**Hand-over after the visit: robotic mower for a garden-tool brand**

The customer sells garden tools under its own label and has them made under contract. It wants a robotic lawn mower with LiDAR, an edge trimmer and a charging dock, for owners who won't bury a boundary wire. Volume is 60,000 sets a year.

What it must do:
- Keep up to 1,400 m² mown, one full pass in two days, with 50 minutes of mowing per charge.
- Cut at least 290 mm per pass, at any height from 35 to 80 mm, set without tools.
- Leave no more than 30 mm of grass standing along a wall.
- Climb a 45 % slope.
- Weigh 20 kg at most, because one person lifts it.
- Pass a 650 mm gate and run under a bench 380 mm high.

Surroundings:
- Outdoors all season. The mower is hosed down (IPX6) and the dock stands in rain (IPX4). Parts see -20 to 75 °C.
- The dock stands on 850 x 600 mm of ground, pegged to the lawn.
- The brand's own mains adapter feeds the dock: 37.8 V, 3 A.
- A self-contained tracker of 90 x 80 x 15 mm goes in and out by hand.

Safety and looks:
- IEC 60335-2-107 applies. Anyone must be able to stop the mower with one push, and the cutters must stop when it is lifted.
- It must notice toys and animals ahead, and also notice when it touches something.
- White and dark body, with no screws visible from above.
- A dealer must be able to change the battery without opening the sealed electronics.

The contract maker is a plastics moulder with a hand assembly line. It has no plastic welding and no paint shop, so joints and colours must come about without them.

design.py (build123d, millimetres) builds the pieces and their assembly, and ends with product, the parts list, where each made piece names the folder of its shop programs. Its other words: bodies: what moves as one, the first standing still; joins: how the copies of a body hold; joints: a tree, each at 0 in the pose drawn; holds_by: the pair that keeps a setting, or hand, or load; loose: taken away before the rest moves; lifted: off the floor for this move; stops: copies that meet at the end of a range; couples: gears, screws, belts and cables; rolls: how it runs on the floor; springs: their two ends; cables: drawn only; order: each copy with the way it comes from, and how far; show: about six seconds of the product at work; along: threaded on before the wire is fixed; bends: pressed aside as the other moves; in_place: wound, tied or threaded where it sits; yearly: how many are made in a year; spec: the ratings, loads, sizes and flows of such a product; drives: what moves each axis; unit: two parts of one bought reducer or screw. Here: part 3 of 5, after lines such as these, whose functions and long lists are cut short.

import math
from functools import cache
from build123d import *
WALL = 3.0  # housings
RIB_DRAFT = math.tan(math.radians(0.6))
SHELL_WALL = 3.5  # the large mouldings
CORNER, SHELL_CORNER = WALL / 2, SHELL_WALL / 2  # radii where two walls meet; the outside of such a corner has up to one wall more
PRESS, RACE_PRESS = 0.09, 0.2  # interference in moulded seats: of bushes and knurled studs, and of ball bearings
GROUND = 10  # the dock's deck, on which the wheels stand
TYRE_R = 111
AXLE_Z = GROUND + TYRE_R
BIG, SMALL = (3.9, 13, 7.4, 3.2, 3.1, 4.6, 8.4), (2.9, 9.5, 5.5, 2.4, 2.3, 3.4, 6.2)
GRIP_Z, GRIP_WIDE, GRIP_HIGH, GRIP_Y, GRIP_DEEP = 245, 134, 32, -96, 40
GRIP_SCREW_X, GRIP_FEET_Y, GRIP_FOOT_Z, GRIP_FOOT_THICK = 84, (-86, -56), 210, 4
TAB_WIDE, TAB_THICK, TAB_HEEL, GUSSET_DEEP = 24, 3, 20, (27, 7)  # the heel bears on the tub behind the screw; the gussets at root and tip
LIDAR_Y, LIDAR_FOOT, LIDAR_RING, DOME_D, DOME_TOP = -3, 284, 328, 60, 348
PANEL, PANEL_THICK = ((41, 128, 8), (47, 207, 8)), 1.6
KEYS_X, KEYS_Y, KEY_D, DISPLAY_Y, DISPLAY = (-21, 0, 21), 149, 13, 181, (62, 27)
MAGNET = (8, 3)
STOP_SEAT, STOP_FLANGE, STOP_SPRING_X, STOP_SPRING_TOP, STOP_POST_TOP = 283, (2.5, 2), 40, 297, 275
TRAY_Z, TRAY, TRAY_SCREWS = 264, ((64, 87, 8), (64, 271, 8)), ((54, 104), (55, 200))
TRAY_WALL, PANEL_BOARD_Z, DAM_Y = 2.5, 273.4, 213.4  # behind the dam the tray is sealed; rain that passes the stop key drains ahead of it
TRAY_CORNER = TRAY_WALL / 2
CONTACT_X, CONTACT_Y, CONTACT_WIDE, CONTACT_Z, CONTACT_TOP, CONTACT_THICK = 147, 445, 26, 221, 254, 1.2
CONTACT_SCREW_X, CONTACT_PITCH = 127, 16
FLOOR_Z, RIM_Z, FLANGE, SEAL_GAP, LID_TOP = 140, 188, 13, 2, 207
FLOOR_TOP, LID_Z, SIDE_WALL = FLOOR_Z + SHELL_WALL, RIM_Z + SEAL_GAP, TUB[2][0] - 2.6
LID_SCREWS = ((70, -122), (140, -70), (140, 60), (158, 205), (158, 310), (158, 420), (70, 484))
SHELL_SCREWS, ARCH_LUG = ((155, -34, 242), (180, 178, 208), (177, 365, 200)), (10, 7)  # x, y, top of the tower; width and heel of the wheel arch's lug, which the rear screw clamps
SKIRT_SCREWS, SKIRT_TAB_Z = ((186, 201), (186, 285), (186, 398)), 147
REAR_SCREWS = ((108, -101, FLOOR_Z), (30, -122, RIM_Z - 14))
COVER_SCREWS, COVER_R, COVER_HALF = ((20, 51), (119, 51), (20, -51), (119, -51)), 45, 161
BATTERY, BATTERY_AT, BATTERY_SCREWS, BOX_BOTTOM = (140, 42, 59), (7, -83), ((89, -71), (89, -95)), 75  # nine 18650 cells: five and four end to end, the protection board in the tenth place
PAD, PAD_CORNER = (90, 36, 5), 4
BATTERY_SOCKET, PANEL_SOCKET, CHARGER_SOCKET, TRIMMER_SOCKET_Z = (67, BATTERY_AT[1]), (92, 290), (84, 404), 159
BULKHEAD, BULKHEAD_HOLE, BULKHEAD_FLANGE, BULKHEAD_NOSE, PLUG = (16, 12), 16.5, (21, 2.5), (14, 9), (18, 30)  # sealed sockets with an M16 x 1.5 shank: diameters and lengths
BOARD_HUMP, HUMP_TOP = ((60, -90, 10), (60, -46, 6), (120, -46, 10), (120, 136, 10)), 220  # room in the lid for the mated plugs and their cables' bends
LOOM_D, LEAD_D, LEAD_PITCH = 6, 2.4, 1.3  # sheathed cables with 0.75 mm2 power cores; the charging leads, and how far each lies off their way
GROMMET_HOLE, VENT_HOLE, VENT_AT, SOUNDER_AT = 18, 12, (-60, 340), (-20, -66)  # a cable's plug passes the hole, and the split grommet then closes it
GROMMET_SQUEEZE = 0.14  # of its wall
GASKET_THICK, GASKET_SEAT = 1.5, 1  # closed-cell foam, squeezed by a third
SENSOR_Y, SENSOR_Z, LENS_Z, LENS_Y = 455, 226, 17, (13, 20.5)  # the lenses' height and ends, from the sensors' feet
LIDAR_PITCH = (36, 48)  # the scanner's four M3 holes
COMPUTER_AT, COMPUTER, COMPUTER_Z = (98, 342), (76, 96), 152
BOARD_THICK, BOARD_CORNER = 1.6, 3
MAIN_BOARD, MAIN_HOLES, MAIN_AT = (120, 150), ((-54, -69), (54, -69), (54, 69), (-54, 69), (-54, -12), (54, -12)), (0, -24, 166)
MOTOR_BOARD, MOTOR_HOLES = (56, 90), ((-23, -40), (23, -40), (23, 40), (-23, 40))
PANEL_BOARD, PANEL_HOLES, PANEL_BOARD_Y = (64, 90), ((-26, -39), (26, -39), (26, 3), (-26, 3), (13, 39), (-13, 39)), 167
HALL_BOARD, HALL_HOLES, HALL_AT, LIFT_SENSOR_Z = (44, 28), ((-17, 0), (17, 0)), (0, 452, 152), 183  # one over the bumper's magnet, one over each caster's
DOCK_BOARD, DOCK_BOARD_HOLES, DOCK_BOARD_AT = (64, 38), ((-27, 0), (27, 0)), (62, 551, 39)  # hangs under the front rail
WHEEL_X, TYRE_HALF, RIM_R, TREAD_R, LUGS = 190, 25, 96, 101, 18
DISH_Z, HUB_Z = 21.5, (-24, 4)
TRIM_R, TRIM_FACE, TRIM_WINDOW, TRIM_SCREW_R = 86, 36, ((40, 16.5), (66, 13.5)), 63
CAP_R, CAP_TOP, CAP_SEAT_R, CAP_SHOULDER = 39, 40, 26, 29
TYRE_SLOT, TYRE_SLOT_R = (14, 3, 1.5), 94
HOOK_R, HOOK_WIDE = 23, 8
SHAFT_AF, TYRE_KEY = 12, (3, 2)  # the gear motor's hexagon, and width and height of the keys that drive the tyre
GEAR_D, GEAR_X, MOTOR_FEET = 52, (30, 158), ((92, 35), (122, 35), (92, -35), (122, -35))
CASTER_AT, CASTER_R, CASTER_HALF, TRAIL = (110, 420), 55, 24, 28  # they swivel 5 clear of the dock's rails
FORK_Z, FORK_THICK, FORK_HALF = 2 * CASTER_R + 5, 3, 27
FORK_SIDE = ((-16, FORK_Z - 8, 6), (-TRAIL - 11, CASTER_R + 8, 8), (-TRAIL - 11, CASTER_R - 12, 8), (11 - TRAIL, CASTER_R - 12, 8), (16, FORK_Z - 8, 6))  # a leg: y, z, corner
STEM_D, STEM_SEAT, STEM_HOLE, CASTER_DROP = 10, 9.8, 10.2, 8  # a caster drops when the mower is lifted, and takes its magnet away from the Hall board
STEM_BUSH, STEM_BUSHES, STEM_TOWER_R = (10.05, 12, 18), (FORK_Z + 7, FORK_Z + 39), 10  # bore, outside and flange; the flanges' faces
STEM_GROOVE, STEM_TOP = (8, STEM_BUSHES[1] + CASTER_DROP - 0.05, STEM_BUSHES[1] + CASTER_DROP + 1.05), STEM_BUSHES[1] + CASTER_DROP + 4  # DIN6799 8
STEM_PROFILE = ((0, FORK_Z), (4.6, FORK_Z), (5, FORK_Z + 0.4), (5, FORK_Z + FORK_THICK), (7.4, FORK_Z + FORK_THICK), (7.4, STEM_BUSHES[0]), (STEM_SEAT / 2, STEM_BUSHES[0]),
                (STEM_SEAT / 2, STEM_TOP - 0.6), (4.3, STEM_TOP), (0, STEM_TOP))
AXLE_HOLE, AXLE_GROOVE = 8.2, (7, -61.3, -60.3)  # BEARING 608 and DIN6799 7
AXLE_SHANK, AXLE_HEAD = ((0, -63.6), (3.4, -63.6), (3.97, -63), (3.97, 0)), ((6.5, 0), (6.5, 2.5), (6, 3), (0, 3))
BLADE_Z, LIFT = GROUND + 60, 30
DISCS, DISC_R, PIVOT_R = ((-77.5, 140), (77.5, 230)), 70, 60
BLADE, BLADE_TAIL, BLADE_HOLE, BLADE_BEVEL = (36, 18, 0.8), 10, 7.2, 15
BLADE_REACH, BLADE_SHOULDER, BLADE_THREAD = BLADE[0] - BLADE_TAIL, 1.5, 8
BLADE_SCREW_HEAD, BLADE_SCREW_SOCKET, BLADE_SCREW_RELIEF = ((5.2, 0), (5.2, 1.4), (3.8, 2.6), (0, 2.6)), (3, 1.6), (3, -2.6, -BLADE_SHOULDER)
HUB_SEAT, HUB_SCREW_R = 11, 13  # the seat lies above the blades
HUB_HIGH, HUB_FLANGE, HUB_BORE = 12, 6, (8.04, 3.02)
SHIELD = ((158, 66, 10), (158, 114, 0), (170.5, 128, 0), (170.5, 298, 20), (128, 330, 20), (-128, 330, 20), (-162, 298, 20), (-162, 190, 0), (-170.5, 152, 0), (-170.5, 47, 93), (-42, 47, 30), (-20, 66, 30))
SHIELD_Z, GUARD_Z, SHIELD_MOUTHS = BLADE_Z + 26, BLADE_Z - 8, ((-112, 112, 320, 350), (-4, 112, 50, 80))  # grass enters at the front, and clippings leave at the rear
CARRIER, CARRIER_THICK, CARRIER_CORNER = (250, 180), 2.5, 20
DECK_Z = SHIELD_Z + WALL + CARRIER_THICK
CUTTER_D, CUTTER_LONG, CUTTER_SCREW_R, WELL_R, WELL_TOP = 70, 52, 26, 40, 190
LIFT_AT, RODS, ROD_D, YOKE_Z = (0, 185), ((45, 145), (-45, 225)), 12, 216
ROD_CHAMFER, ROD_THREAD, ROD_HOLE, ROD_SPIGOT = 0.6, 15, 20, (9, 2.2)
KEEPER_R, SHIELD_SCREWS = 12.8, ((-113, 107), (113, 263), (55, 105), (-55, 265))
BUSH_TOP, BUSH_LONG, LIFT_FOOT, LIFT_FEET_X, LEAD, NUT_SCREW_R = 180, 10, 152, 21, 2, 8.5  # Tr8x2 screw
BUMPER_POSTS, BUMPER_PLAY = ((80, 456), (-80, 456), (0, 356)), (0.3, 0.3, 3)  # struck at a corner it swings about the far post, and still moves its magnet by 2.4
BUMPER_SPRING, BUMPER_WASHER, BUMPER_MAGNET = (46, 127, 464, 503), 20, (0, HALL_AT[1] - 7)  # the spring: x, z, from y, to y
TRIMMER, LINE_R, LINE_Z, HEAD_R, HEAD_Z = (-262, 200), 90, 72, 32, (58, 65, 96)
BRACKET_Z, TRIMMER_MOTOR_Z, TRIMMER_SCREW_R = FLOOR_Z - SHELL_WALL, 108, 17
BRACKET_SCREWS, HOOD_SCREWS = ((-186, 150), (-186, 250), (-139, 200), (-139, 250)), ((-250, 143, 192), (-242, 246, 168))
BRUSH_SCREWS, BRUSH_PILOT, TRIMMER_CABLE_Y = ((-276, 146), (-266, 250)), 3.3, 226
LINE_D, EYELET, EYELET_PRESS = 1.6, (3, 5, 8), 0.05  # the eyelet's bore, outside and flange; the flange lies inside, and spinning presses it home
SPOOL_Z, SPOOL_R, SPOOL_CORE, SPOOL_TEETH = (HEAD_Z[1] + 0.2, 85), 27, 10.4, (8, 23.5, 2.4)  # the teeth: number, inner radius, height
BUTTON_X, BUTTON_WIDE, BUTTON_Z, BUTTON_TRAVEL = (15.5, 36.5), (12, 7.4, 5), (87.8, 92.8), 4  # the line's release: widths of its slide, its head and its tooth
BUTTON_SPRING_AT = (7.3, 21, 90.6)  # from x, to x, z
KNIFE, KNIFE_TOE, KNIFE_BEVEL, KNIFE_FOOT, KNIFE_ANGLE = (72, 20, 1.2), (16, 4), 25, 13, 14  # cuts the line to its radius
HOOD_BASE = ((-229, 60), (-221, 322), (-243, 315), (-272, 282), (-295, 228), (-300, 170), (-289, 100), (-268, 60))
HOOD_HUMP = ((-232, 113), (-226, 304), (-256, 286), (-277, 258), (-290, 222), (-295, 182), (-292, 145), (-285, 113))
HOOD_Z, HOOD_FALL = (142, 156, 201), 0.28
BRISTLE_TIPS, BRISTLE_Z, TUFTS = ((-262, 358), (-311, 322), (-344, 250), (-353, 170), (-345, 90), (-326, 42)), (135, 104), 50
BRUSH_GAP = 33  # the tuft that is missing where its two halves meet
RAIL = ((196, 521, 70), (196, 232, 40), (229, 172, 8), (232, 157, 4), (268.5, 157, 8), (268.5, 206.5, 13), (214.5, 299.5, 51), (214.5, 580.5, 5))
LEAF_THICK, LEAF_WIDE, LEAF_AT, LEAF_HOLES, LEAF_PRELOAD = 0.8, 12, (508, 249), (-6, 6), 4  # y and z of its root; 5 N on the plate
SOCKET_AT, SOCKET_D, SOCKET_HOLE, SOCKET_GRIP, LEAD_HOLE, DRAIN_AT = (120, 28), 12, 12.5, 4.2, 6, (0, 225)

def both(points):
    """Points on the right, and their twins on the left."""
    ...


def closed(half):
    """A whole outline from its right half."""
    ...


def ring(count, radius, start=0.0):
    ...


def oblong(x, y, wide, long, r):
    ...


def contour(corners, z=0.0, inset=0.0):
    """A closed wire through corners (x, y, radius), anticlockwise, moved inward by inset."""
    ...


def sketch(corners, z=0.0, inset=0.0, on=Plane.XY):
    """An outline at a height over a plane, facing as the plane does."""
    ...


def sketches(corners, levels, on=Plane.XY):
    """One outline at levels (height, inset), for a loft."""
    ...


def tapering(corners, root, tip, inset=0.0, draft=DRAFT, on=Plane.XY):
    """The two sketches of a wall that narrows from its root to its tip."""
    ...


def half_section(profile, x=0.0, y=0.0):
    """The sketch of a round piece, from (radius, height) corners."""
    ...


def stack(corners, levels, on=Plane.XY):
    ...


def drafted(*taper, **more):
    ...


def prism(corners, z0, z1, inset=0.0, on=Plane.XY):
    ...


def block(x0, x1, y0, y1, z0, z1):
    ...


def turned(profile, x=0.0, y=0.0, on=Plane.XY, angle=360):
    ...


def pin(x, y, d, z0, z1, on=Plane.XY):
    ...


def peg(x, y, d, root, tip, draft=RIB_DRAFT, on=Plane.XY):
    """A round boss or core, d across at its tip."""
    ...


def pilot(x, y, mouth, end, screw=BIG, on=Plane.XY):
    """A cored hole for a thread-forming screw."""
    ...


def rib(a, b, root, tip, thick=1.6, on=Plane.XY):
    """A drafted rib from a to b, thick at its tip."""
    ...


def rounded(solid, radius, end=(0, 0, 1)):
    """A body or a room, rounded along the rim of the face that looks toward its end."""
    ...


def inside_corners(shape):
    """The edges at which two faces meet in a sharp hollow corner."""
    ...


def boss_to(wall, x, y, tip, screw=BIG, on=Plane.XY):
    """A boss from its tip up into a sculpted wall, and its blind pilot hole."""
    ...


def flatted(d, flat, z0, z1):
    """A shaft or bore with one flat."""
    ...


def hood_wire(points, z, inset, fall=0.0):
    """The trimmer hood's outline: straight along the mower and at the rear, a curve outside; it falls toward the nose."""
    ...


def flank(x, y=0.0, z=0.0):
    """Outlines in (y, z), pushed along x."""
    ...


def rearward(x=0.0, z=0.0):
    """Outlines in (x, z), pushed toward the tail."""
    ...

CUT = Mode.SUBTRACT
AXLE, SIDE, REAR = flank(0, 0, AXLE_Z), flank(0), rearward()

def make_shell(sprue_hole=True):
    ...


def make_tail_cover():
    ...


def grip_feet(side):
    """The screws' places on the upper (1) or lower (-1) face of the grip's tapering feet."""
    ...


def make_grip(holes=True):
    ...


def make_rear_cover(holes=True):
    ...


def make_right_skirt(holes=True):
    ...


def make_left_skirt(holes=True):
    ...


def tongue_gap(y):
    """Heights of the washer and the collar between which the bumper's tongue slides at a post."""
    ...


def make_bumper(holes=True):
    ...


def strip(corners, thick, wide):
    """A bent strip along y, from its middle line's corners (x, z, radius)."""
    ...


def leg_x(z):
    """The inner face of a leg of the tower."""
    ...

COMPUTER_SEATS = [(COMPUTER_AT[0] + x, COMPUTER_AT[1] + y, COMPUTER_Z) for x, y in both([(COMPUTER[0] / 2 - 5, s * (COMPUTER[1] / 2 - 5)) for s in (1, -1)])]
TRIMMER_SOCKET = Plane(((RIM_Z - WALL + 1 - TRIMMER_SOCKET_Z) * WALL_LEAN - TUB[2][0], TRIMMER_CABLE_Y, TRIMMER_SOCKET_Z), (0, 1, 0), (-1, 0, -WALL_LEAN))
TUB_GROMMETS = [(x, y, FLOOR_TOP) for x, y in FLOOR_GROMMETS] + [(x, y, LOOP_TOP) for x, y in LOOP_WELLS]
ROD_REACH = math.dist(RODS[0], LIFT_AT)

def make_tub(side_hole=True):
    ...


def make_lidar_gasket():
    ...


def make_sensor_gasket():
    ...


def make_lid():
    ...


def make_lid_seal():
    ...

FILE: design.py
def axle_trough(wall):
    r, half = COVER_R - wall, COVER_HALF - wall
    wires = []
    for x, lean in ((-half, 0.014), (half, 0.014)):
        at = lambda y, z: Vector(x * (1 - lean * (FLOOR_Z - z) / COVER_HALF), y, z)
        top, side = FLOOR_Z - 1 + 2 * bool(wall), (r * math.cos(0.05), AXLE_Z - r * math.sin(0.05))
        corners = [at(*side), at(side[0] + 1, top), at(-side[0] - 1, top), at(-side[0], side[1])]
        wires.append(Wire([*(Edge.make_line(a, b) for a, b in zip(corners, corners[1:])), Edge.make_three_point_arc(corners[-1], at(0, AXLE_Z - r), corners[0])]))
    return Solid.make_loft(wires, ruled=True)


def make_axle_cover():
    nose = 15
    with BuildPart() as cover:
        add(axle_trough(0))
        extrude(sketch(oblong(0, 0, 2 * COVER_HALF + 1, 2 * COVER_SCREWS[0][1] + 12, 4), FLOOR_Z - WALL), WALL)
        add(axle_trough(WALL), mode=CUT)
        notch = [(nose, AXLE_Z - nose, nose - 1), (nose + 3, FLOOR_Z + 1), (-nose - 3, FLOOR_Z + 1), (-nose, AXLE_Z - nose, nose - 1)]
        for x in (COVER_HALF - 2, 2 - COVER_HALF):
            extrude(sketch(notch, x, on=SIDE), 6, both=True, mode=CUT)
        with Locations(*down(both(COVER_SCREWS), FLOOR_Z)):
            Hole(BIG[5] / 2, WALL + 1)
        with Locations((0, 0, AXLE_Z - COVER_R)), GridLocations(40, 0, 7, 1):  # drains
            Hole(2.5, 5)
    return cover.part


def make_battery_box():
    room = oblong(0, BATTERY_AT[1], 158, BATTERY[1] + 3.4, 5)
    with BuildPart() as box:
        add(rounded(drafted(room, FLOOR_Z - 1, BOX_BOTTOM, -TRAY_WALL), TRAY_CORNER + TRAY_WALL, (0, 0, -1)))
        extrude(sketch(oblong(0, BATTERY_AT[1], 2 * BATTERY_SCREWS[0][0] + 14, BATTERY[1] + 20, 0), FLOOR_Z - WALL), WALL)
        fillet(inside_corners(box.part), TRAY_CORNER)
        loft(tapering(oblong(0, BATTERY_AT[1], 2 * BATTERY_SCREWS[0][0] + 12, BATTERY[1] + 9, 5), FLOOR_Z, BOX_BOTTOM, draft=RIB_DRAFT), ruled=True, mode=Mode.INTERSECT)  # the flange's outline
        add(rounded(drafted(room, FLOOR_Z + 1, BOX_BOTTOM + TRAY_WALL), TRAY_CORNER, (0, 0, -1)), mode=CUT)
        with Locations(*down(both(BATTERY_SCREWS), FLOOR_Z)):
            Hole(BIG[5] / 2, WALL + 1)
        add([rib((-79, y), (BATTERY_AT[0] - BATTERY[0] / 2 - 0.7, y), BOX_BOTTOM + 2, BOX_BOTTOM + 30) for y in (BATTERY_AT[1] - 10, BATTERY_AT[1] + 10)])
        with Locations(*both([(68, BATTERY_AT[1], BOX_BOTTOM)])):  # drains
            Hole(2.5, TRAY_WALL + 1)
    return box.part


def make_battery_pad():
    with BuildPart() as pad:  # 5 thick, squeezed by 30 per cent
        with BuildSketch():
            RectangleRounded(*PAD[:2], PAD_CORNER)
        extrude(amount=PAD[2])
    return pad.part


# ---------------------------------------------------------------- drive wheels
def hexagon(across):
    return ring(6, across / math.sqrt(3))


def tyre_keys():
    wide, high = TYRE_KEY
    return [rib(a, b, 1 - TYRE_HALF, DISH_Z - 4, wide) for a, b in zip(ring(LUGS, RIM_R - 1.5, 5), ring(LUGS, RIM_R + high - 0.2, 5))]


def make_rim():
    back, (hub, seat), under = -TYRE_HALF, HUB_Z, DISH_Z - SHELL_WALL
    with BuildPart() as rim:
        revolve(sketch([(RIM_R - 3.1, back), (RIM_R + 3, back), (RIM_R + 3, back + 2), (RIM_R + 0.3, back + 2), (RIM_R - 0.2, DISH_Z, SHELL_WALL),
                        (CAP_SEAT_R + 0.2, DISH_Z, CORNER + WALL), (CAP_SEAT_R - 0.2, seat, CORNER), (0, seat), (0, hub), (9.7, hub), (10.1, seat - SHELL_WALL, SHELL_CORNER),
                        (CAP_SEAT_R + 2.9, seat - SHELL_WALL, CORNER), (CAP_SEAT_R + 3.2, under, CORNER), (RIM_R - 3.6, under, SHELL_CORNER)], on=REAR), Axis.Z)
        # six hollow spokes that rise into the trim's windows, and the ribs behind them
        (_, root), (far, tip) = TRIM_WINDOW
        plan = [(CAP_R + CORNER, -root + 1.5), (far - 0.6, -tip + 0.8), (far - 0.6, tip - 0.8), (CAP_R + CORNER, root - 1.5)]
        face = Plane((far, 0, TRIM_FACE - 1), z_dir=(CAP_SHOULDER + 1 - TRIM_FACE, 0, far - CAP_R - 1))
        spoke = drafted(plan, DISH_Z - 1, TRIM_FACE).split(face, Keep.BOTTOM)
        room = drafted(plan, under - 1, TRIM_FACE, WALL).split(face.offset(-WALL), Keep.BOTTOM)
        halves = [half.fillet(CORNER, [edge for edge in half.edges() if edge.center().Z > under]) for half in room.cut(rib((0, 0), (RIM_R, 0), TRIM_FACE, back + 8, 1.8)).solids()]
        add([spoke.rotate(Axis.Z, 60 * k) for k in range(6)])
        fillet(inside_corners(rim.part), CORNER)
        add([half.rotate(Axis.Z, 60 * k) for half in halves for k in range(6)], mode=CUT)
        add([rib(a, b, under + 1, back + 8, 1.8) for count, start in ((6, 0), (3, 90)) for a, b in zip(ring(count, CAP_SEAT_R + 1.5, start), ring(count, RIM_R - 2, start))])
        add([rib(a, b, seat - 2, back + 6, 1.8) for a, b in zip(ring(6, 8, 30), ring(6, CAP_SEAT_R + 2, 30))])
        add(tyre_keys())
        loft(sketches(hexagon(SHAFT_AF + 0.2), [(hub, -0.5), (hub + 0.6, 0), (seat, 0)]), ruled=True, mode=CUT)
        with Locations((0, 0, DISH_Z)), PolarLocations(TRIM_SCREW_R, 3, 30):
            Hole(BIG[5] / 2, SHELL_WALL + 1)
        for x in (HOOK_R - 1.4, 1.4 - HOOK_R):  # slots for the cap's hooks
            loft(tapering(oblong(x, 0, 3, HOOK_WIDE + 0.5, 0), seat + 1, seat - SHELL_WALL - 1, -0.1), ruled=True, mode=CUT)
    return rim.part


def tyre_slots():
    long, wide, deep = TYRE_SLOT
    slot = Solid.make_loft([contour(oblong(TYRE_SLOT_R, 0, wide - less, long - less, 0), z) for less, z in ((0.4, TYRE_HALF - deep), (0, TYRE_HALF))], ruled=True)
    return [slot.rotate(Axis.Z, (k + 0.5) * 360 / LUGS) for k in range(LUGS)]


def make_tyre():
    with BuildPart() as tyre:
        revolve(half_section([(RIM_R - 0.4, 2 - TYRE_HALF), (TREAD_R, 2 - TYRE_HALF), (TREAD_R, TYRE_HALF - 1), (TREAD_R - 1.5, TYRE_HALF), (TRIM_R - 4, TYRE_HALF), (TRIM_R - 4, DISH_Z),
                    (RIM_R - 1.4, DISH_Z), (RIM_R - 0.4, DISH_Z - 1)]), Axis.Z)
        lugs = []
        for z, turn in ((18.6, 0), (6.4, 0.5), (-5.4, 0), (-17.4, 0.5)):  # four staggered rows
            for x, y in ring(LUGS, 1, (turn + 0.25) * 360 / LUGS):
                on = Plane((0, 0, z), (0, 0, 1), (x, y, 0))
                lugs.append(Solid.make_loft([on * contour(oblong(0, 0, long, wide, 0), r) for long, wide, r in ((10.6, 14, TREAD_R - 1), (8, 3.4, TYRE_R - 0.05))], ruled=True))
        add(lugs)
        add(tyre_slots() + tyre_keys(), mode=CUT)
    return tyre.part


def make_wheel_trim():
    (near, root), (far, tip) = TRIM_WINDOW
    star = [(u * c - v * s, u * s + v * c) for c, s in ring(6, 1) for u, v in ((near, -root), (far, -tip), (far, tip), (near, root))]
    with BuildPart() as trim:
        revolve(half_section([(0, TYRE_HALF), (TRIM_R, TYRE_HALF), (TRIM_R - 0.05, TYRE_HALF + 1.8), (TRIM_R - 6, TRIM_FACE - 0.6), (TRIM_R - 8, TRIM_FACE), (0, TRIM_FACE - 3.5)]), Axis.Z)
        loft(sketches(star, [(TYRE_HALF - 1, 0.2), (TRIM_FACE + 1, -0.6)]), ruled=True, mode=CUT)
        revolve(sketch([(0, TYRE_HALF - 1), (TRIM_R - 2.4, TYRE_HALF - 1), (TRIM_R - 2.9, TYRE_HALF + 1.5, CORNER), (TRIM_R - 7.8, TRIM_FACE - 2.5, CORNER), (0, TRIM_FACE - 6)], on=REAR), Axis.Z, mode=CUT)
        add([peg(x, y, BIG[6], TRIM_FACE - 2, DISH_Z) for x, y in ring(3, TRIM_SCREW_R, 30)])
        add([pilot(x, y, DISH_Z, TRIM_FACE - 3.6) for x, y in ring(3, TRIM_SCREW_R, 30)], mode=CUT)
    return trim.part


def make_hub_cap():
    r, catch = HOOK_R, HUB_Z[1] - SHELL_WALL - 0.1
    hook = [(r - 1.5, catch - 3), (r - 0.5, catch - 3), (r + 0.7, catch - 0.4), (r + 0.7, catch), (r, catch), (r, catch + 4), (r + 0.8, DISH_Z), (r + 0.95, CAP_TOP - 4.4), (r - 1.9, CAP_TOP - 2.8)]
    with BuildPart() as cap:
        revolve(half_section([(0, CAP_TOP - 0.8), (12, CAP_TOP - 0.8), (13.5, CAP_TOP), (18.5, CAP_TOP), (20.5, CAP_TOP - 0.8), (CAP_R - 0.3, CAP_SHOULDER), (CAP_R, DISH_Z),
                              (CAP_R - 2.2, DISH_Z), (CAP_R - 2.5, CAP_SHOULDER - 1.3), (19.4, CAP_TOP - 2.8), (0, CAP_TOP - 3)]), Axis.Z)
        leg = prism(hook, -HOOK_WIDE, HOOK_WIDE, on=REAR) & drafted(oblong(0, 0, 3 * r, HOOK_WIDE + 0.7, 0), CAP_TOP, catch - 4, draft=RIB_DRAFT)
        add([leg, leg.rotate(Axis.Z, 180)])  # snap hooks
    return cap.part


# ---------------------------------------------------------------- casters
def make_caster_fork():
    """Own origin: on the ground under the stem."""
    t, top = FORK_THICK, FORK_Z + FORK_THICK
    with BuildPart() as fork:
        add(strip([(-FORK_HALF - t / 2, 20), (-FORK_HALF - t / 2, FORK_Z + t / 2, 1.5 * t), (FORK_HALF + t / 2, FORK_Z + t / 2, 1.5 * t), (FORK_HALF + t / 2, 20)], t, 120))
        extrude(sketch([*FORK_SIDE, (FORK_SIDE[-1][0], top + 1), (FORK_SIDE[0][0], top + 1)], -40, on=SIDE), 80, mode=Mode.INTERSECT)
        with Locations((0, 0, top)):
            Hole(STEM_HOLE / 2, t)
        with Locations(flank(0, -TRAIL, CASTER_R)):
            Hole(AXLE_HOLE / 2)
    return fork.part


def groove(d, z0, z1):
    """The profile of a ring groove in a pin."""
    return [(d / 2, z0), (d, z0), (d, z1), (d / 2, z1)]


def make_caster_stem():
    with BuildPart() as stem:
        revolve(half_section(STEM_PROFILE), Axis.Z)
        revolve(half_section(groove(*STEM_GROOVE)), Axis.Z, mode=CUT)
    return stem.part


def make_caster_wheel():
    r, half, seat, race, web = CASTER_R, CASTER_HALF, CASTER_HALF - 1, (22 - RACE_PRESS) / 2, 1.4
    with BuildPart() as wheel:
        with BuildSketch(Plane.XZ) as section:
            with BuildLine():
                Line((r, 0), (r - 0.4, half - 9))
                RadiusArc((r - 0.4, half - 9), (r - 3, half), -19)
                Polyline((r - 3, half), (r - 3.7, half), (r - 3.9, web), (13.8, web), (13.6, seat), (11.4, seat), (race, seat - 0.5), (race, seat - 7), (9.8, seat - 7), (9.6, 0))
                mirror(about=Plane.XZ)
            make_face()
            fillet([v for v in section.vertices() if abs(abs(v.Y) - web) < 0.01], web)
        revolve(axis=Axis.Z)
    return wheel.part


def make_caster_axle():
    """Own origin: under its head."""
    with BuildPart() as axle:
        revolve(half_section([*AXLE_SHANK, *AXLE_HEAD]), Axis.Z)
        revolve(half_section(groove(*AXLE_GROOVE)), Axis.Z, mode=CUT)
    return axle.part


# ---------------------------------------------------------------- cutting deck
def cutter_screws():
    return [(x + u, y + v) for x, y in DISCS for u, v in ring(3, CUTTER_SCREW_R, 90)]


def deck_holes(motor=4.5, rod=ROD_SPIGOT[0] + 0.1):
    """Holes for the spigots of the blade motors and the guide rods, and for the screws of the motors and the shield."""
    return [(*p, d) for places, d in ((DISCS, 24.2), (cutter_screws(), motor), (RODS, rod), (SHIELD_SCREWS, 4.5)) for p in places]


def make_deck_shield():
    top = SHIELD_Z + WALL
    with BuildPart() as shield:
        loft(sketches(SHIELD, [(GUARD_Z, 0), (top - 3, 0.5), (top, 3)]), ruled=True)
        loft(sketches(SHIELD, [(GUARD_Z - 2, WALL - 0.3), (SHIELD_Z - 1.5, WALL + 0.3), (SHIELD_Z, WALL + 1.8)]), ruled=True, mode=CUT)
        for x0, x1, y0, y1 in SHIELD_MOUTHS:
            extrude(sketch([(x0, GUARD_Z - 2), (x1, GUARD_Z - 2), (x1 - 2, SHIELD_Z - 2), (x0 + 2, SHIELD_Z - 2)], -y1, on=REAR), y1 - y0, mode=CUT)
        # the frame round the carrier, which also stops the lift
        frame = oblong(*LIFT_AT, CARRIER[0] + 1, CARRIER[1] + 1, CARRIER_CORNER)
        add(drafted(frame, top - 1, FLOOR_Z - LIFT, -2.3, RIB_DRAFT).cut(drafted(frame, FLOOR_Z - LIFT + 1, top - 2, -0.3, RIB_DRAFT)))
        # the heads of the motors' and rods' screws bear on the steel carrier; two holes let a driver reach the trimmer's bracket
        for x, y, d in [*deck_holes(9.5, 13.5), *((*p, 10) for p in BRACKET_SCREWS[2:])]:
            with Locations((x, y, top)):
                Hole(d / 2, WALL + 1)
    return shield.part


def make_deck_carrier():
    """Own origin: on its underside, below the lead screw."""
    with BuildPart() as carrier:
        with BuildSketch():
            RectangleRounded(*CARRIER, CARRIER_CORNER)
            for x, y, d in deck_holes():
                with Locations((x - LIFT_AT[0], y - LIFT_AT[1])):
                    Circle(d / 2, mode=CUT)
        extrude(amount=CARRIER_THICK)
    return carrier.part


ROD_LONG = YOKE_Z - DECK_Z + ROD_SPIGOT[1]


def make_guide_rod():
    r, c, spigot, step = ROD_D / 2, ROD_CHAMFER, ROD_SPIGOT[0] / 2, ROD_SPIGOT[1]
    with BuildPart() as rod:  # bright bar, tapped M6 at both ends
        revolve(half_section([(0, 0), (spigot - c / 2, 0), (spigot, c / 2), (spigot, step), (r, step), (r, ROD_LONG - c), (r - c, ROD_LONG), (0, ROD_LONG)]), Axis.Z)
        for z, way in ((0, 1), (ROD_LONG, -1)):
            revolve(half_section([(u, z + v * way) for u, v in ((0, 0), (3, 0), (3, ROD_THREAD), (2.5, ROD_THREAD), (2.5, ROD_HOLE - 0.9), (0, ROD_HOLE))]), Axis.Z, mode=CUT)
    return rod.part


def make_lift_yoke():
    """Own origin: under its plate, on the lead screw; x runs to a guide rod."""
    plan, foot = oblong(0, 0, 2 * ROD_REACH + 26, 30, 12), BUSH_TOP + LIFT - YOKE_Z
    with BuildPart() as yoke:
        loft(tapering(plan, foot, SHELL_WALL), ruled=True)
        loft(tapering(plan, foot - 1, 0, 2.6), ruled=True, mode=CUT)
        add([peg(x, 0, ROD_D + 5, 1, foot) for x in (ROD_REACH, -ROD_REACH)] + [peg(x, 0, 6, 1, foot) for x in (NUT_SCREW_R, -NUT_SCREW_R)]
            + [rib((s * 11, 0), (s * (ROD_REACH - KEEPER_R - 5), 0), 1, foot + 1, 2) for s in (1, -1)])
        add([turned([(0, foot), (ROD_D / 2 + 0.9, foot), (ROD_D / 2 + 0.4, foot + 0.6), (ROD_D / 2 + 0.3, 0), (3.3, 0), (3.3, 5), (0, 5)], x) for x in (ROD_REACH, -ROD_REACH)]
            + [pilot(x, 0, SHELL_WALL, foot, SMALL) for x in (NUT_SCREW_R, -NUT_SCREW_R)] + [pin(0, 0, 10.4, -1, 5)], mode=CUT)
    return yoke.part


HUB_HOLES = ring(3, HUB_SCREW_R, 60)


def make_disc_hub(machined=True):
    """Own origin: on the disc."""
    with BuildPart() as hub:  # tapped M4
        revolve(half_section([(0, -2), (7.4, -2), (7.8, -1.5), (7.9, 0), (18, 0), (17.8, HUB_FLANGE - 0.5), (17.3, HUB_FLANGE), (8.4, HUB_FLANGE), (7.4, HUB_FLANGE + 1), (7.2, HUB_HIGH - 0.5),
                    (6.7, HUB_HIGH), (0, HUB_HIGH)]), Axis.Z)
        add(flatted(*HUB_BORE, -3, HUB_HIGH + 1) if machined else peg(0, 0, 4.6, -3, HUB_HIGH + 1, 0.04), mode=CUT)
        if machined:
            with Locations(*HUB_HOLES):
                Hole(2)
    return hub.part


def make_blade_disc():
    """Own origin: in the plane of the blades."""
    under, seat = BLADE_SHOULDER, HUB_SEAT
    with BuildPart() as disc:
        revolve(sketch([(0, seat - WALL), (23, seat - WALL), (25, seat - 4), (31, under), (DISC_R - 2.2, under, CORNER), (DISC_R - 2, -1), (DISC_R, -1), (DISC_R - 0.2, under + 2), (DISC_R - 1.4, under + WALL),
                        (32.2, under + WALL, CORNER), (26.8, seat - 1.6), (24, seat), (0, seat)], on=REAR), Axis.Z)
        swing = BLADE_REACH + 4
        add([peg(x, y, 2 * math.hypot(swing, 5), -2, under, 0.2) for x, y in ring(3, PIVOT_R)], mode=CUT)  # scallops in which the blades swing
        add([peg(x, y, 10.5, under + 1, under + 9) for x, y in ring(3, PIVOT_R)])
        fillet([edge for edge in inside_corners(disc.part) if abs(edge.center().Z - under - WALL) < 0.1], CORNER)
        with PolarLocations(PIVOT_R, 3):  # for the inserts
            Hole(2.5)
        with Locations(*HUB_HOLES):
            Hole(2.25)
        Hole(8)
    return disc.part


def make_blade():
    """Own origin: at the pivot, on its underside."""
    _, wide, thick = BLADE
    back = thick / math.tan(math.radians(BLADE_BEVEL))
    with BuildPart() as blade:
        with BuildSketch(Plane.YZ.offset(-BLADE_TAIL)):
            Polygon((-wide / 2, 0), (wide / 2, 0), (wide / 2 - back, thick), (back - wide / 2, thick), align=None)
        extrude(amount=BLADE_REACH + BLADE_TAIL)
        Hole(BLADE_HOLE / 2, 2)
    return blade.part


def make_blade_screw():
    """M4 shoulder screw. Own origin: under its head."""
    tip, (flats, deep) = -BLADE_SHOULDER - BLADE_THREAD, BLADE_SCREW_SOCKET
    with BuildPart() as screw:
        revolve(half_section([(0, tip), (1.6, tip), (2, tip + 0.5), (2, -BLADE_SHOULDER), (3, -BLADE_SHOULDER), (3, 0), *BLADE_SCREW_HEAD]), Axis.Z)
        revolve(half_section(groove(*BLADE_SCREW_RELIEF)), Axis.Z, mode=CUT)
        with BuildSketch(Plane.XY.offset(BLADE_SCREW_HEAD[-1][1])):
            RegularPolygon(flats / 2, 6, major_radius=False)
        extrude(amount=-deep, mode=CUT)
    return screw.part


# ---------------------------------------------------------------- edge trimmer
def hood_body(wall):
    low, step, top = HOOD_Z
    base = Solid.make_loft([hood_wire(HOOD_BASE, z, i) for z, i in ((low - wall, wall), (step - 4 - wall / 2, wall + 0.5), (step - wall, wall / 2 + 4.5))], ruled=True)
    levels = ((step - 11, 1, 0), (step + 9, 1.8, 0.42), (top - 19, 3.2, 0.76), (top - 7, 6.5, 0.94), (top, 14, 1))
    hump = Solid.make_loft([hood_wire(HOOD_HUMP, z - wall * k / 4, i + wall * (1 - k / 7), fall * HOOD_FALL) for k, (z, i, fall) in enumerate(levels)])
    return base.fuse(hump)


def make_trimmer_hood():
    with BuildPart() as hood:
        add(hood_body(0))
        add(hood_body(WALL), mode=CUT)
        fillet([edge for edge in inside_corners(hood.part) if edge.center().Y < HOOD_HUMP[0][1] + 15 and edge.bounding_box().size.Z > 40], CORNER)
        bosses, pilots = zip(*(boss_to(hood.part, *seat) for seat in HOOD_SCREWS))
        add(bosses)
        y, low = TRIMMER_CABLE_Y, HOOD_Z[0]
        add(pilots, mode=CUT)
        extrude(sketch([(y - 5, low - 1), (y + 5, low - 1), (y + 4, low + 10, 3), (y - 4, low + 10, 3)], -230, on=SIDE), 10, mode=CUT)  # notch for the cable
    return hood.part


def trimmer_screws():
    return [(TRIMMER[0] + u, TRIMMER[1] + v) for u, v in ring(3, TRIMMER_SCREW_R, 0)]


def make_trimmer_bracket():
    top, (x, y) = BRACKET_Z + SHELL_WALL, TRIMMER
    (_, y0), (_, y1), (inner, _), _ = BRACKET_SCREWS
    plate = [(inner + 8, y0 - 17, 6), (inner + 8, y1 + 13, 6), (-272, y1 + 13, 14), (-294, y + 12, 30), (-294, y - 22, 30), (-285, y0 - 17, 10)]
    trough = lambda wall: stack(oblong(x + 12, y0 + 12, 66, 8, 3), [(top - 1 + 2 * bool(wall), wall - 2.5), (BRACKET_Z - 9 + wall / 2, wall - 1.5), (BRACKET_Z - 12 + wall, wall / 2 + 1)])  # stiffens the arm
    with BuildPart() as bracket:
        loft(sketches(plate, [(BRACKET_Z, 0), (top, 0.2)]), ruled=True)
        add(peg(x, y, 56, top - 1, TRIMMER_MOTOR_Z - SHELL_WALL, 0.035))
        add(trough(0))
        add([peg(x, y, 50, top + 1, TRIMMER_MOTOR_Z, 0.035), trough(2.5)], mode=CUT)
        rooms = [turned([(0, BRACKET_Z - 1), (4.4 + 0.03 * (z - BRACKET_Z), BRACKET_Z - 1), (4.4, z - WALL), (2.5, z - WALL), (2.3, z + 1), (0, z + 1)], u, v) for u, v, z in HOOD_SCREWS]
        add([*(peg(u, v, 13, top - 1, z, 0.03) for u, v, z in HOOD_SCREWS), *(peg(u, v, 8, top - 1, top + 7, 0.04) for u, v in BRUSH_SCREWS)])
        add([*rooms, peg(x, y, 18.2, TRIMMER_MOTOR_Z + 1, TRIMMER_MOTOR_Z - 5, 0.04), *(peg(u, v, 4.6, TRIMMER_MOTOR_Z + 1, TRIMMER_MOTOR_Z - 5, 0.05) for u, v in trimmer_screws()),
             *(peg(u, v, BIG[5], top + 1, BRACKET_Z - 1, 0.05) for u, v in BRACKET_SCREWS), *(peg(u, v, BRUSH_PILOT, top + 8, BRACKET_Z - 1, 0.02) for u, v in BRUSH_SCREWS)], mode=CUT)
        add(peg(-SHELL_SCREWS[1][0], SHELL_SCREWS[1][1], 10, top + 1, BRACKET_Z - 1, 0.05), mode=CUT)  # lets a driver reach the shell's screw
        add([peg(p.position.X, p.position.Y, 2.5, top + 1, BRACKET_Z - 1, 0.02) for p in KNIFE_SCREWS], mode=CUT)
    return bracket.part


def eyelet_hole():
    return pin(0, LINE_Z, EYELET[1] - EYELET_PRESS, -HEAD_R - 2, 4 - HEAD_R, SIDE)


def button_slot(reach=7):
    """The slot for the release button in the cup's wall, which also balances the head."""
    (_, mouth, top), half = HEAD_Z, BUTTON_WIDE[1] / 2
    return prism(closed([(half + 0.55, mouth - 1), (half + 0.25, top - WALL)]), HEAD_R - 4.5, HEAD_R + reach, on=SIDE)


def make_spool_cup(side_holes=True):
    """Own origin: on the trimmer's axis, at the floor, z = 0."""
    (_, mouth, top), slide, inner = HEAD_Z, BUTTON_WIDE[0], BUTTON_X[0] - BUTTON_TRAVEL
    with BuildPart() as cup:
        revolve(sketch([(0, top), (HEAD_R - 0.4, top, TRAY_CORNER + TRAY_WALL), (HEAD_R, mouth), (HEAD_R - 2.2, mouth), (HEAD_R - 2.6, top - WALL, TRAY_CORNER), (7.3, top - WALL, TRAY_CORNER), (7, mouth), (0, mouth)], on=REAR), Axis.Z)
        # ribs that guide the release button, hold its spring and stop it, and bear the spool
        add([rib((inner + 2, y), (HEAD_R - 2.4, y), top - WALL + 0.5, BUTTON_Z[0], 1.6) for y in (slide / 2 + 1.1, -slide / 2 - 1.1)])
        add([rib((s * 5.5, y), (s * inner, y), top - 1, SPOOL_Z[1] + 0.3, 1.4) for y in (3.2, -3.2) for s in (1, -1)])
        add(flatted(8.1, 3.05, top - 9, top + 1), mode=CUT)
        add(peg(0, 0, 8.2, mouth - 1, top - 8), mode=CUT)
        add(peg(0, 0, 8, top, top - 0.6, 1), mode=CUT)
        if side_holes:
            add([eyelet_hole(), button_slot()], mode=CUT)
    return cup.part


def make_spool():
    (low, high), (count, inner, tall) = SPOOL_Z, SPOOL_TEETH
    with BuildPart() as spool:
        revolve(half_section([(7.3, low), (SPOOL_R - 0.1, low), (SPOOL_R, low + 1.8), (SPOOL_CORE, low + 2.4), (SPOOL_CORE, high - 2.4), (SPOOL_R, high - 1.8), (SPOOL_R - 0.1, high + tall),
                              (inner + 0.05, high + tall), (inner, high), (7.5, high)]), Axis.Z)
        gap = drafted(oblong(SPOOL_R - 1, 0, 8, BUTTON_WIDE[2] + 0.6, 0), high + tall + 1, high)  # the button's tooth lies in one of these
        add([gap.rotate(Axis.Z, 360 * k / count) for k in range(count)], mode=CUT)
    return spool.part


def make_release_button():
    """Its tooth locks the spool, and spinning throws it outward, which keeps it locked; pressed, it lets line be drawn out. Own origin: the cup's."""
    (near, far), (slide, head, tooth), (low, high), (_, seat, z) = BUTTON_X, BUTTON_WIDE, BUTTON_Z, BUTTON_SPRING_AT
    with BuildPart() as button:
        add(drafted(oblong(near + 10, 0, 20, slide, 0), high, low, draft=RIB_DRAFT) & rounded(peg(0, 0, 2 * HEAD_R - 5.32, high, low), TRAY_CORNER))
        loft(tapering(oblong((seat + far) / 2, 0, far - seat, head, 1.5), high, low, draft=RIB_DRAFT), ruled=True)
        loft(tapering(oblong((near + SPOOL_R) / 2, 0, SPOOL_R - near - 0.6, tooth, 0), low + 1, SPOOL_Z[1] + 0.3, draft=RIB_DRAFT), ruled=True)
        loft(tapering(oblong(seat - 4, 0, 8, BUTTON_COIL[0] + 0.6, 0), high + 1, z - BUTTON_COIL[0] / 2 - 0.1, -0.05, RIB_DRAFT), ruled=True, mode=CUT)
        loft(tapering(oblong((seat + far) / 2, 0, far - seat - 4, head - 3.6, 0), high + 1, low + 1.6, draft=RIB_DRAFT), ruled=True, mode=CUT)
    return button.part


KNIFE_LINE = [(-KNIFE[0], KNIFE[2] / 2), (-KNIFE[2] / 2, KNIFE[2] / 2, 2.5 * KNIFE[2]), (-KNIFE[2] / 2, KNIFE_FOOT)]
KNIFE_HOLES, KNIFE_EDGE = [(y, KNIFE_FOOT - 4.5) for y in (5, -5)], -KNIFE[1] / 2 - KNIFE_TOE[1]

def make_line_knife():
    """Own origin: at the outer corner of its bend."""
    (long, wide, thick), toe = KNIFE, KNIFE_TOE[0]
    with BuildPart() as knife:
        add(strip(KNIFE_LINE, thick, wide))
        extrude(sketch([(KNIFE_EDGE, 0), (-wide / 2, 0), (-wide / 2, thick), (KNIFE_EDGE + thick / math.tan(math.radians(KNIFE_BEVEL)), thick)], -long, on=SIDE), toe)
        with Locations(*(flank(0, y, z) for y, z in KNIFE_HOLES)):
            Hole(SMALL[5] / 2, 2)
    return knife.part


def make_spool_cap():
    low, mouth, _ = HEAD_Z
    with BuildPart() as cap:
        revolve(half_section([(2.25, mouth), (2.25, mouth - WALL), (7.6, mouth - WALL), (8, low), (HEAD_R - 6.5, low), (HEAD_R - 6, mouth - WALL), (HEAD_R + 2.6, mouth - WALL), (HEAD_R + 2.8, mouth + 3),
                    (HEAD_R + 0.7, mouth + 3), (HEAD_R + 0.6, mouth), (HEAD_R - 8.4, mouth), (HEAD_R - 8.8, low + 2.6), (10.4, low + 2.6), (10, mouth)]), Axis.Z)
        add([rib(a, b, mouth - 2, low + 0.6, 3) for a, b in zip(ring(12, HEAD_R - 7), ring(12, HEAD_R + 1))])  # grip ribs
    return cap.part


# ---------------------------------------------------------------- boards and springs
def board(size, holes):
    with BuildPart() as bare:
        with BuildSketch():
            RectangleRounded(*size, BOARD_CORNER)
            with Locations(*holes):
                Circle(1.6, mode=CUT)
        extrude(amount=BOARD_THICK)
    return bare.part


def make_main_board():
    return board(MAIN_BOARD, MAIN_HOLES)


def make_motor_board():
    return board(MOTOR_BOARD, MOTOR_HOLES)


def make_panel_board():
    return board(PANEL_BOARD, PANEL_HOLES)


def make_hall_board():
    return board(HALL_BOARD, HALL_HOLES)


def make_dock_board():
    return board(DOCK_BOARD, DOCK_BOARD_HOLES)


KEY_SPRING = (8, 0.7, STOP_SPRING_TOP - TRAY_Z - TRAY_WALL)  # outside, wire, fitted length
BUMPER_COIL = (10.4, 1.4, BUMPER_SPRING[3] - BUMPER_SPRING[2])
BUTTON_COIL = (4.2, 0.4, BUTTON_SPRING_AT[1] - BUTTON_SPRING_AT[0])


def sleeve(outer, inner, long):
    with BuildPart() as tube:
        with BuildSketch():
            Circle(outer / 2)
            if inner:
                Circle(inner / 2, mode=CUT)
        extrude(amount=long)
    return tube.part


def make_key_spring():
    return sleeve(KEY_SPRING[0], KEY_SPRING[0] - 2 * KEY_SPRING[1], KEY_SPRING[2])


def make_bumper_spring():
    return sleeve(BUMPER_COIL[0], BUMPER_COIL[0] - 2 * BUMPER_COIL[1], BUMPER_COIL[2])


def make_button_spring():
    return sleeve(BUTTON_COIL[0], BUTTON_COIL[0] - 2 * BUTTON_COIL[1], BUTTON_COIL[2])


# ---------------------------------------------------------------- bought units and standard parts
def bought(*solids, less=()):
    with BuildPart() as unit:
        add(solids)
        if less:
            add(less, mode=CUT)
    return unit.part


def pan_screw(d, long, head, high, point=0.12, socket=False):
    recess = ([prism(ring(6, d * 0.48), high * 0.4, high + 1)] if socket else
              [block(-a, a, -b, b, high * 0.4, high + 1) for a, b in ((head * 0.27, head * 0.06), (head * 0.06, head * 0.27))])
    crown = [(head / 2, high - 0.4), (head / 2 - 0.4, high)] if socket else [(head / 2, high * 0.55), (head * 0.33, high)]
    return bought(turned([(0, -long), (d * (0.1 if point > 0.5 else 0.38), -long), (d / 2, d * point - long), (d / 2, 0), (head / 2, 0), *crown, (0, high)]), less=recess)


def wall_plug(hole, bore, wall=SHELL_WALL, membrane=0.0):
    """A rubber plug whose groove grips a wall; its bore is drawn as the cable stretches it."""
    r = hole / 2 + GROMMET_SQUEEZE * (hole - bore) / 2
    return bought(turned([(0, -wall - 2), (hole / 2 - 0.4, -wall - 2), (r + 0.4, -wall), (r, -wall), (r, 0), (r + 0.9, 0), (r + 0.9, 2), (0, 2)]), less=[pin(0, 0, bore, -6, 2 - membrane)])


def bulkhead_socket():
    """Own origin: under its flange, which seals on the outside of the wall. Its leads leave the end of its shank."""
    (flange, thick), (nose, high) = BULKHEAD_FLANGE, BULKHEAD_NOSE
    return bought(pin(0, 0, BULKHEAD[0], -BULKHEAD[1], 0), pin(0, 0, flange, 0, thick), pin(0, 0, nose, thick, thick + high), less=[pin(0, 0, nose - 3, thick + 2, thick + high)])


def cable_plug():
    """Own origin: its socket's."""
    (d, long), foot = PLUG, BULKHEAD_FLANGE[1]
    return bought(turned([(0, foot), (d / 2, foot), (d / 2, foot + 12), (d / 2 - 2, foot + 13), (5, foot + long), (0, foot + long)]), less=[pin(0, 0, BULKHEAD_NOSE[0], foot, foot + BULKHEAD_NOSE[1] + 0.5)])


def flanged_bush(bore, outer, flange):
    """Own origin: on the face of its flange."""
    return bought(turned([(bore / 2, -BUSH_LONG), (outer / 2, -BUSH_LONG), (outer / 2, -1), (flange / 2, -1), (flange / 2, 0), (bore / 2, 0)]))


def make_battery():
    """Its contacts lie in a recess in its top, and meet the tub's socket as the box is screwed on."""
    x, top = BATTERY_SOCKET[0] - BATTERY_AT[0], BATTERY[2]
    return bought(prism(oblong(0, 0, *BATTERY[:2], 6), 0, top), less=[turned([(0, top - 8.2), (7.1, top - 8.2), (7.1, top - 1.5), (8.6, top), (0, top)], x)])


def lock_nut(d, flats, steel, high):
    return bought(prism(hexagon(flats), 0, steel), pin(0, 0, 0.94 * flats, steel, high), less=[pin(0, 0, d, 0, high)])


def e_clip(groove, outer, thick):
    return bought(pin(0, 0, outer, 0, thick), less=[pin(0, 0, groove, 0, thick), prism([(0, -0.42 * groove), (outer, -0.62 * groove), (outer, 0.62 * groove), (0, 0.42 * groove)], 0, thick)])


def motor_case(d, long, pilot, shaft, holes, depth=8):
    """A flange motor standing on z = 0 with its shaft downward: housing, stator and bearings."""
    return bought(turned([(0, -2.5), (pilot / 2, -2.5), (pilot / 2, 0), (d / 2 - 1, 0), (d / 2, 1), (d / 2, long - 6), (d / 2 - 3, long - 3), (11, long - 3), (10, long), (0, long)]),
                  less=[turned([(0, -3), (shaft / 2 + 0.05, -3), (shaft / 2 + 0.05, 9.9), (d * 0.27 + 0.4, 9.9), (d * 0.27 + 0.4, long - 11.9), (4.05, long - 11.9), (4.05, long - 3), (0, long - 3)]),
                        *(pin(x, y, 4, 0, depth) for x, y in holes)])


def motor_rotor(d, long, shoulder, tip, thread):
    """Magnet rotor, and its 8 mm shaft with a flat and a tapped end."""
    return bought(turned([(0, shoulder), (6, shoulder), (6, 10), (d * 0.27, 10), (d * 0.27, long - 12), (4, long - 12), (4, long - 4), (0, long - 4)]), flatted(8, 3, tip, shoulder), less=[pin(0, 0, thread, tip, tip + 11)])


def make_gear_motor():
    """Own origin: the wheel's; motor, three planetary stages and output bearings in one case."""
    back, face = (x - WHEEL_X for x in GEAR_X)
    r = GEAR_D / 2
    feet = [block(-abs(y) - 5, abs(y) + 5, -4, 0, x - WHEEL_X - 6, x - WHEEL_X + 6) for x, y in MOTOR_FEET[:2]]
    return bought(turned([(0, back), (r - 6, back), (r - 4, back + 2), (r - 4, back + 54), (r, back + 55), (r, face - 8), (r - 3, face - 5), (14, face - 5), (14, face + 4), (0, face + 4)]), *feet,
                  less=[turned([(0, face - 30), (17.2, face - 30), (17.2, face - 21.9), (8.55, face - 21.9), (8.55, face + 5), (0, face + 5)]), *(pin(y, x - WHEEL_X, BIG[5], -1, 5, REAR) for x, y in MOTOR_FEET)])


def make_gear_motor_shaft():
    face, (hub, seat) = GEAR_X[1] - WHEEL_X, HUB_Z
    return bought(turned([(0, face - 29.9), (17, face - 29.9), (17, face - 22), (8.5, face - 22), (8.5, hub), (0, hub)]), prism(hexagon(SHAFT_AF), hub, seat - 0.5), pin(0, 0, 8, seat - 0.5, seat + 13))


def make_lift_motor():
    """Worm gear motor with its encoder. Own origin: on its feet, under the lead screw."""
    return bought(prism(oblong(0, 8, 32, 46, 4), 0, 24), prism(oblong(0, 0, 2 * LIFT_FEET_X + 8, 10, 3), 0, 2.5), pin(0, 12, 23, -62, -30, REAR),
                  less=[turned([(0, 6), (12.2, 6), (12.2, 14.1), (4.05, 14.1), (4.05, 25), (0, 25)]), *(pin(x, 0, SMALL[5], -1, 3) for x in (LIFT_FEET_X, -LIFT_FEET_X))])


def make_lead_screw():
    return bought(pin(0, 0, 24, 6.1, 14), pin(0, 0, 8, 14, YOKE_Z + LIFT + 9 - LIFT_FOOT))


def make_lead_nut():
    return bought(pin(0, 0, 24, 0, 3), pin(0, 0, 10.2, -9, 0), less=[pin(0, 0, 8.1, -10, 4), *(pin(x, 0, SMALL[5], -1, 4) for x in (NUT_SCREW_R, -NUT_SCREW_R))])


def make_lidar():
    """Own origin: on its foot."""
    neck, top = LIDAR_RING - LIDAR_FOOT - 1, DOME_TOP - LIDAR_FOOT
    r = (DOME_D ** 2 / 4 + (top - neck) ** 2) / (2 * (top - neck))
    with BuildPart() as scanner:
        extrude(sketch(oblong(0, 0, 64, 64, 12)), 28)
        add(pin(0, 0, DOME_D, 28, neck))
        with BuildSketch(Plane.XZ):
            with BuildLine():
                Polyline((0, top), (0, neck), (DOME_D / 2, neck))
                RadiusArc((DOME_D / 2, neck), (0, top), -r)
            make_face()
        revolve(axis=Axis.Z)
        with GridLocations(*LIDAR_PITCH, 2, 2):
            Hole(1.5, 7)
        revolve(half_section([(0, 0), (2.5, 0), (2.5, 10), (4.05, 10), (4.05, 29.9), (19, 29.9), (19, neck + 8.2), (0, neck + 8.2)]), Axis.Z, mode=CUT)
    return scanner.part


def make_lidar_rotor():
    return bought(pin(0, 0, 8, 10.1, 30), pin(0, 0, 36, 30, LIDAR_RING - LIDAR_FOOT + 7))


def front_sensor(unit):
    _, wide, pitch, lenses = unit
    return bought(prism(oblong(0, 0, wide, 2 * LENS_Y[0], 3), 0, 30), *(pin(x, LENS_Z, d, -LENS_Y[1], 1 - LENS_Y[0], REAR) for x, d in lenses), less=[pin(x, 0, 3, 0, 7) for x in (pitch, -pitch)])


def make_display():
    """The module, and its cover glass that fills the panel's window."""
    wide, long = DISPLAY
    return bought(prism(oblong(0, 0, wide + 4, long + 5, 1), -3, 0), prism(oblong(0, 0, wide - 0.3, long - 0.3, 1.5), 0, PANEL_THICK - 0.1))


def make_computer():
    wide, long = COMPUTER
    fins = [block(x - 1, x + 1, 14 - long / 2, long / 2 - 14, 12, 26) for x in range(-30, 31, 6)]
    return bought(prism(oblong(0, 0, wide, long, 4), 0, 2), block(-wide / 2 + 3, wide / 2 - 3, 11 - long / 2, long / 2 - 11, 2, 12), *fins,
                  less=[pin(x - COMPUTER_AT[0], y - COMPUTER_AT[1], 3.2, -1, 3) for x, y, _ in COMPUTER_SEATS])


def make_line():
    """The line on the spool; its free end stands with the cables."""
    low, high = SPOOL_Z
    return bought(turned([(SPOOL_CORE, low + 2.6), (SPOOL_R - 4, low + 2.6), (SPOOL_R - 4, high - 2.6), (SPOOL_CORE, high - 2.6)]))


def make_eyelet():
    bore, outer, flange = (d / 2 for d in EYELET)
    return bought(turned([(bore + 0.4, -0.5), (flange, -0.5), (flange, 0), (outer, 0), (outer, 3.2), (bore + 0.5, 3.2), (bore, 2.5), (bore, 0)]))


def make_brush():
    """Curved strip brush from a brush maker: tufts in a carrier with two lugs."""
    top = HOOD_Z[0] - 0.6
    curve = lambda inset: max(hood_wire(HOOD_BASE, 0, inset).edges(), key=lambda e: e.length)
    outer, inner, tips = curve(-6).trim(0.09, 0.99), curve(-1.5).trim(0.09, 0.99), Edge.make_spline(BRISTLE_TIPS)
    carrier = Face(Wire([outer, Edge.make_line(outer @ 1, inner @ 1), inner, Edge.make_line(inner @ 0, outer @ 0)]))
    tufts = []
    for t, row in (((k + 0.3 + 0.4 * row) / TUFTS, row) for k in range(TUFTS) if k != BRUSH_GAP for row in (0, 1)):
        root, tip = (outer @ t + inner @ t) / 2 + Vector(0, 0, top - 2.5 - 5.5 * row), tips @ t + Vector(0, 0, BRISTLE_Z[row])
        on = Plane(root, Vector(0, 0, 1).cross(tip - root), tip - root)
        tufts.append(Solid.make_loft([on * contour(oblong(0, 0, wide, high, 0), z) for wide, high, z in ((2.4, 2.6, 0), (3.4, 5, (tip - root).length))], ruled=True))
    lugs = [prism(oblong((x + (reach := inner.closest_points(Vertex(x, y, 0))[0].X - 2)) / 2 + 3, y, x - reach + 6, 11, 1), BRACKET_Z - WALL, BRACKET_Z) for x, y in BRUSH_SCREWS]
    return bought(Solid.extrude(carrier.translate((0, 0, top)), (0, 0, -11)), *tufts, *lugs, less=[pin(x, y, BIG[5], 120, 150) for x, y in BRUSH_SCREWS])


# ---------------------------------------------------------------- places
def down(points, z=None):
    """Screws whose shanks point down, and things that stand upright."""
    return [Location((p[0], p[1], p[2] if z is None else z)) for p in points]


def up(points, z=None):
    return [place * Rot(180, 0, 0) for place in down(points, z)]


def within(places, inner):
    return [place * part for place in places for part in inner]


HERE, ABOUT = Location(), Rot(0, 0, 180)
WHEELS = [turn * flank(WHEEL_X, 0, AXLE_Z).location for turn in (HERE, ABOUT)]
CASTERS = down(both([CASTER_AT]), GROUND)
ROLLERS = within(CASTERS, [flank(0, -TRAIL, CASTER_R).location])
ROLLER_BEARINGS = within(ROLLERS, [Pos(0, 0, CASTER_HALF - 8), Pos(0, 0, 1 - CASTER_HALF)])
STEM_SEATS = within(CASTERS, [Pos(0, 0, STEM_BUSHES[0]) * Rot(180, 0, 0), Pos(0, 0, STEM_BUSHES[1])])
HALL_PLACES = [Pos(*HALL_AT), *(Location((x, y, LIFT_SENSOR_Z), math.copysign(90, -x)) for x, y in both([CASTER_AT]))]
SOCKETS = [*down([PANEL_SOCKET, CHARGER_SOCKET], LID_TOP), TRIMMER_SOCKET.location, *up([BATTERY_SOCKET], FLOOR_Z)]
DISC_PLACES = down(DISCS, BLADE_Z)
PIVOTS = within(DISC_PLACES, [Rot(0, 0, 120 * k) * Pos(PIVOT_R, 0, 0) for k in range(3)])
YOKE = Location((*LIFT_AT, YOKE_Z), math.degrees(math.atan2(RODS[0][1] - LIFT_AT[1], RODS[0][0] - LIFT_AT[0])))
SOCKET = rearward(*SOCKET_AT).offset(0.55 - RAIL[-1][1]).location
HEAD = Pos(*TRIMMER, 0)
BUMPER_SEATS = [(x, y, tongue_gap(y)[0] - 1) for x, y in BUMPER_POSTS]
PLATES = [Location((x, y, CONTACT_Z), 90 - math.copysign(90, x)) for x, y in both([(CONTACT_SCREW_X, CONTACT_Y)])]
LEAVES = [Plane((s * leg_x(LEAF_AT[1]), *LEAF_AT), (0, -1, 0), (-s, 0, leg_x(1) - leg_x(0))).location for s in (1, -1)]
DOCK_BOARD_PLACE = Pos(*DOCK_BOARD_AT) * Rot(180, 0, 0)
KNIFE_PLACE = HEAD * Rot(0, 0, KNIFE_ANGLE) * Plane((LINE_R, KNIFE_EDGE, BRACKET_Z), (0, 0, 1), (1, 0, 0)).location
KNIFE_SCREWS = [KNIFE_PLACE * Pos(-KNIFE[2], y, z) * Rot(0, -90, 0) for y, z in KNIFE_HOLES]
CUTTER_HOLES, TRIMMER_HOLES = ring(3, CUTTER_SCREW_R, 90), ring(3, TRIMMER_SCREW_R)
CUTTER_SHAFT = (BLADE_Z + HUB_SEAT + HUB_HIGH - DECK_Z, BLADE_Z + HUB_SEAT - 1.6 - DECK_Z)  # shoulder and tip, from the motor's face
TRIMMER_SHAFT = (HEAD_Z[2] - TRIMMER_MOTOR_Z, HEAD_Z[1] + 0.4 - TRIMMER_MOTOR_Z)

if __name__ == "__main__":
    big, small = (pan_screw(*size[:4], point=0.8) for size in (BIG, SMALL))
    m3x8, m3x10, m6x12 = pan_screw(3, 8, 5.6, 2.4), pan_screw(3, 10, 5.6, 2.4), pan_screw(6, 12, 10, 6, socket=True)
    m4x8, m4x10, m4x12 = (pan_screw(4, long, 8, 3.1) for long in (8, 10, 12))
    big16, washer, magnet = pan_screw(BIG[0], 16, *BIG[2:4], point=0.8), sleeve(12, 4.3, 1), sleeve(MAGNET[0], 0, MAGNET[1])
    assembly = Compound(children=[
        HERE * make_tub(),  # Tub-1
        Pos(0, 0, RIM_Z) * make_lid_seal(),  # Lid seal-1
        HERE * make_lid(),  # Lid-1
        *within(down(both(LID_SCREWS), LID_Z + WALL), [big16]),  # Lid screw
        *within(down(TUB_GROMMETS), [wall_plug(GROMMET_HOLE, LOOM_D)]),  # Grommet
        *within(SOCKETS[:3], [bulkhead_socket()]),  # Loom socket
        SOCKETS[3] * bulkhead_socket(),  # Battery socket-1
        *within(SOCKETS, [Pos(0, 0, -SHELL_WALL - 5) * bought(prism(hexagon(20), 0, 5), less=[pin(0, 0, BULKHEAD[0], 0, 5)])]),  # Bulkhead nut
        *within(SOCKETS[:3], [cable_plug()]),  # Loom plug
        Pos(*VENT_AT, LID_TOP) * wall_plug(VENT_HOLE, 7, membrane=0.5),  # Vent plug-1
        Pos(*SOUNDER_AT, HUMP_TOP - WALL) * bought(pin(0, 0, 30, -9, 0), less=[pin(0, 0, 8, -2, 0)]),  # Sounder-1
        Pos(0, LIDAR_Y, LIDAR_FOOT - GASKET_SEAT) * make_lidar_gasket(),  # LiDAR gasket-1
        Pos(0, SENSOR_Y, SENSOR_Z - GASKET_SEAT) * make_sensor_gasket(),  # Sensor gasket-1
        HERE * make_shell(),  # Shell-1
        *within(up(both([(x, y, top - WALL) for x, y, top in SHELL_SCREWS])), [big16]),  # Shell screw
        HERE * make_tail_cover(),  # Tail cover-1
        HERE * make_grip(),  # Grip-1
        *[Pos(x, GRIP_Y + WALL, GRIP_Z) * Rot(-90, 0, 0) * small for x in (GRIP_SCREW_X, -GRIP_SCREW_X)],  # Tail screw
        *within(down(grip_feet(1)), [big]),  # Grip screw
        HERE * make_rear_cover(),  # Rear cover-1
        *within(up([(x, y, z - TAB_THICK) for x, y, z in both(REAR_SCREWS)]), [big]),  # Rear cover screw
        HERE * make_right_skirt(),  # Right skirt-1
        HERE * make_left_skirt(),  # Left skirt-1
        *within(up(both(SKIRT_SCREWS), SKIRT_TAB_Z - TAB_THICK), [big]),  # Skirt screw
        HERE * make_bumper(),  # Bumper-1
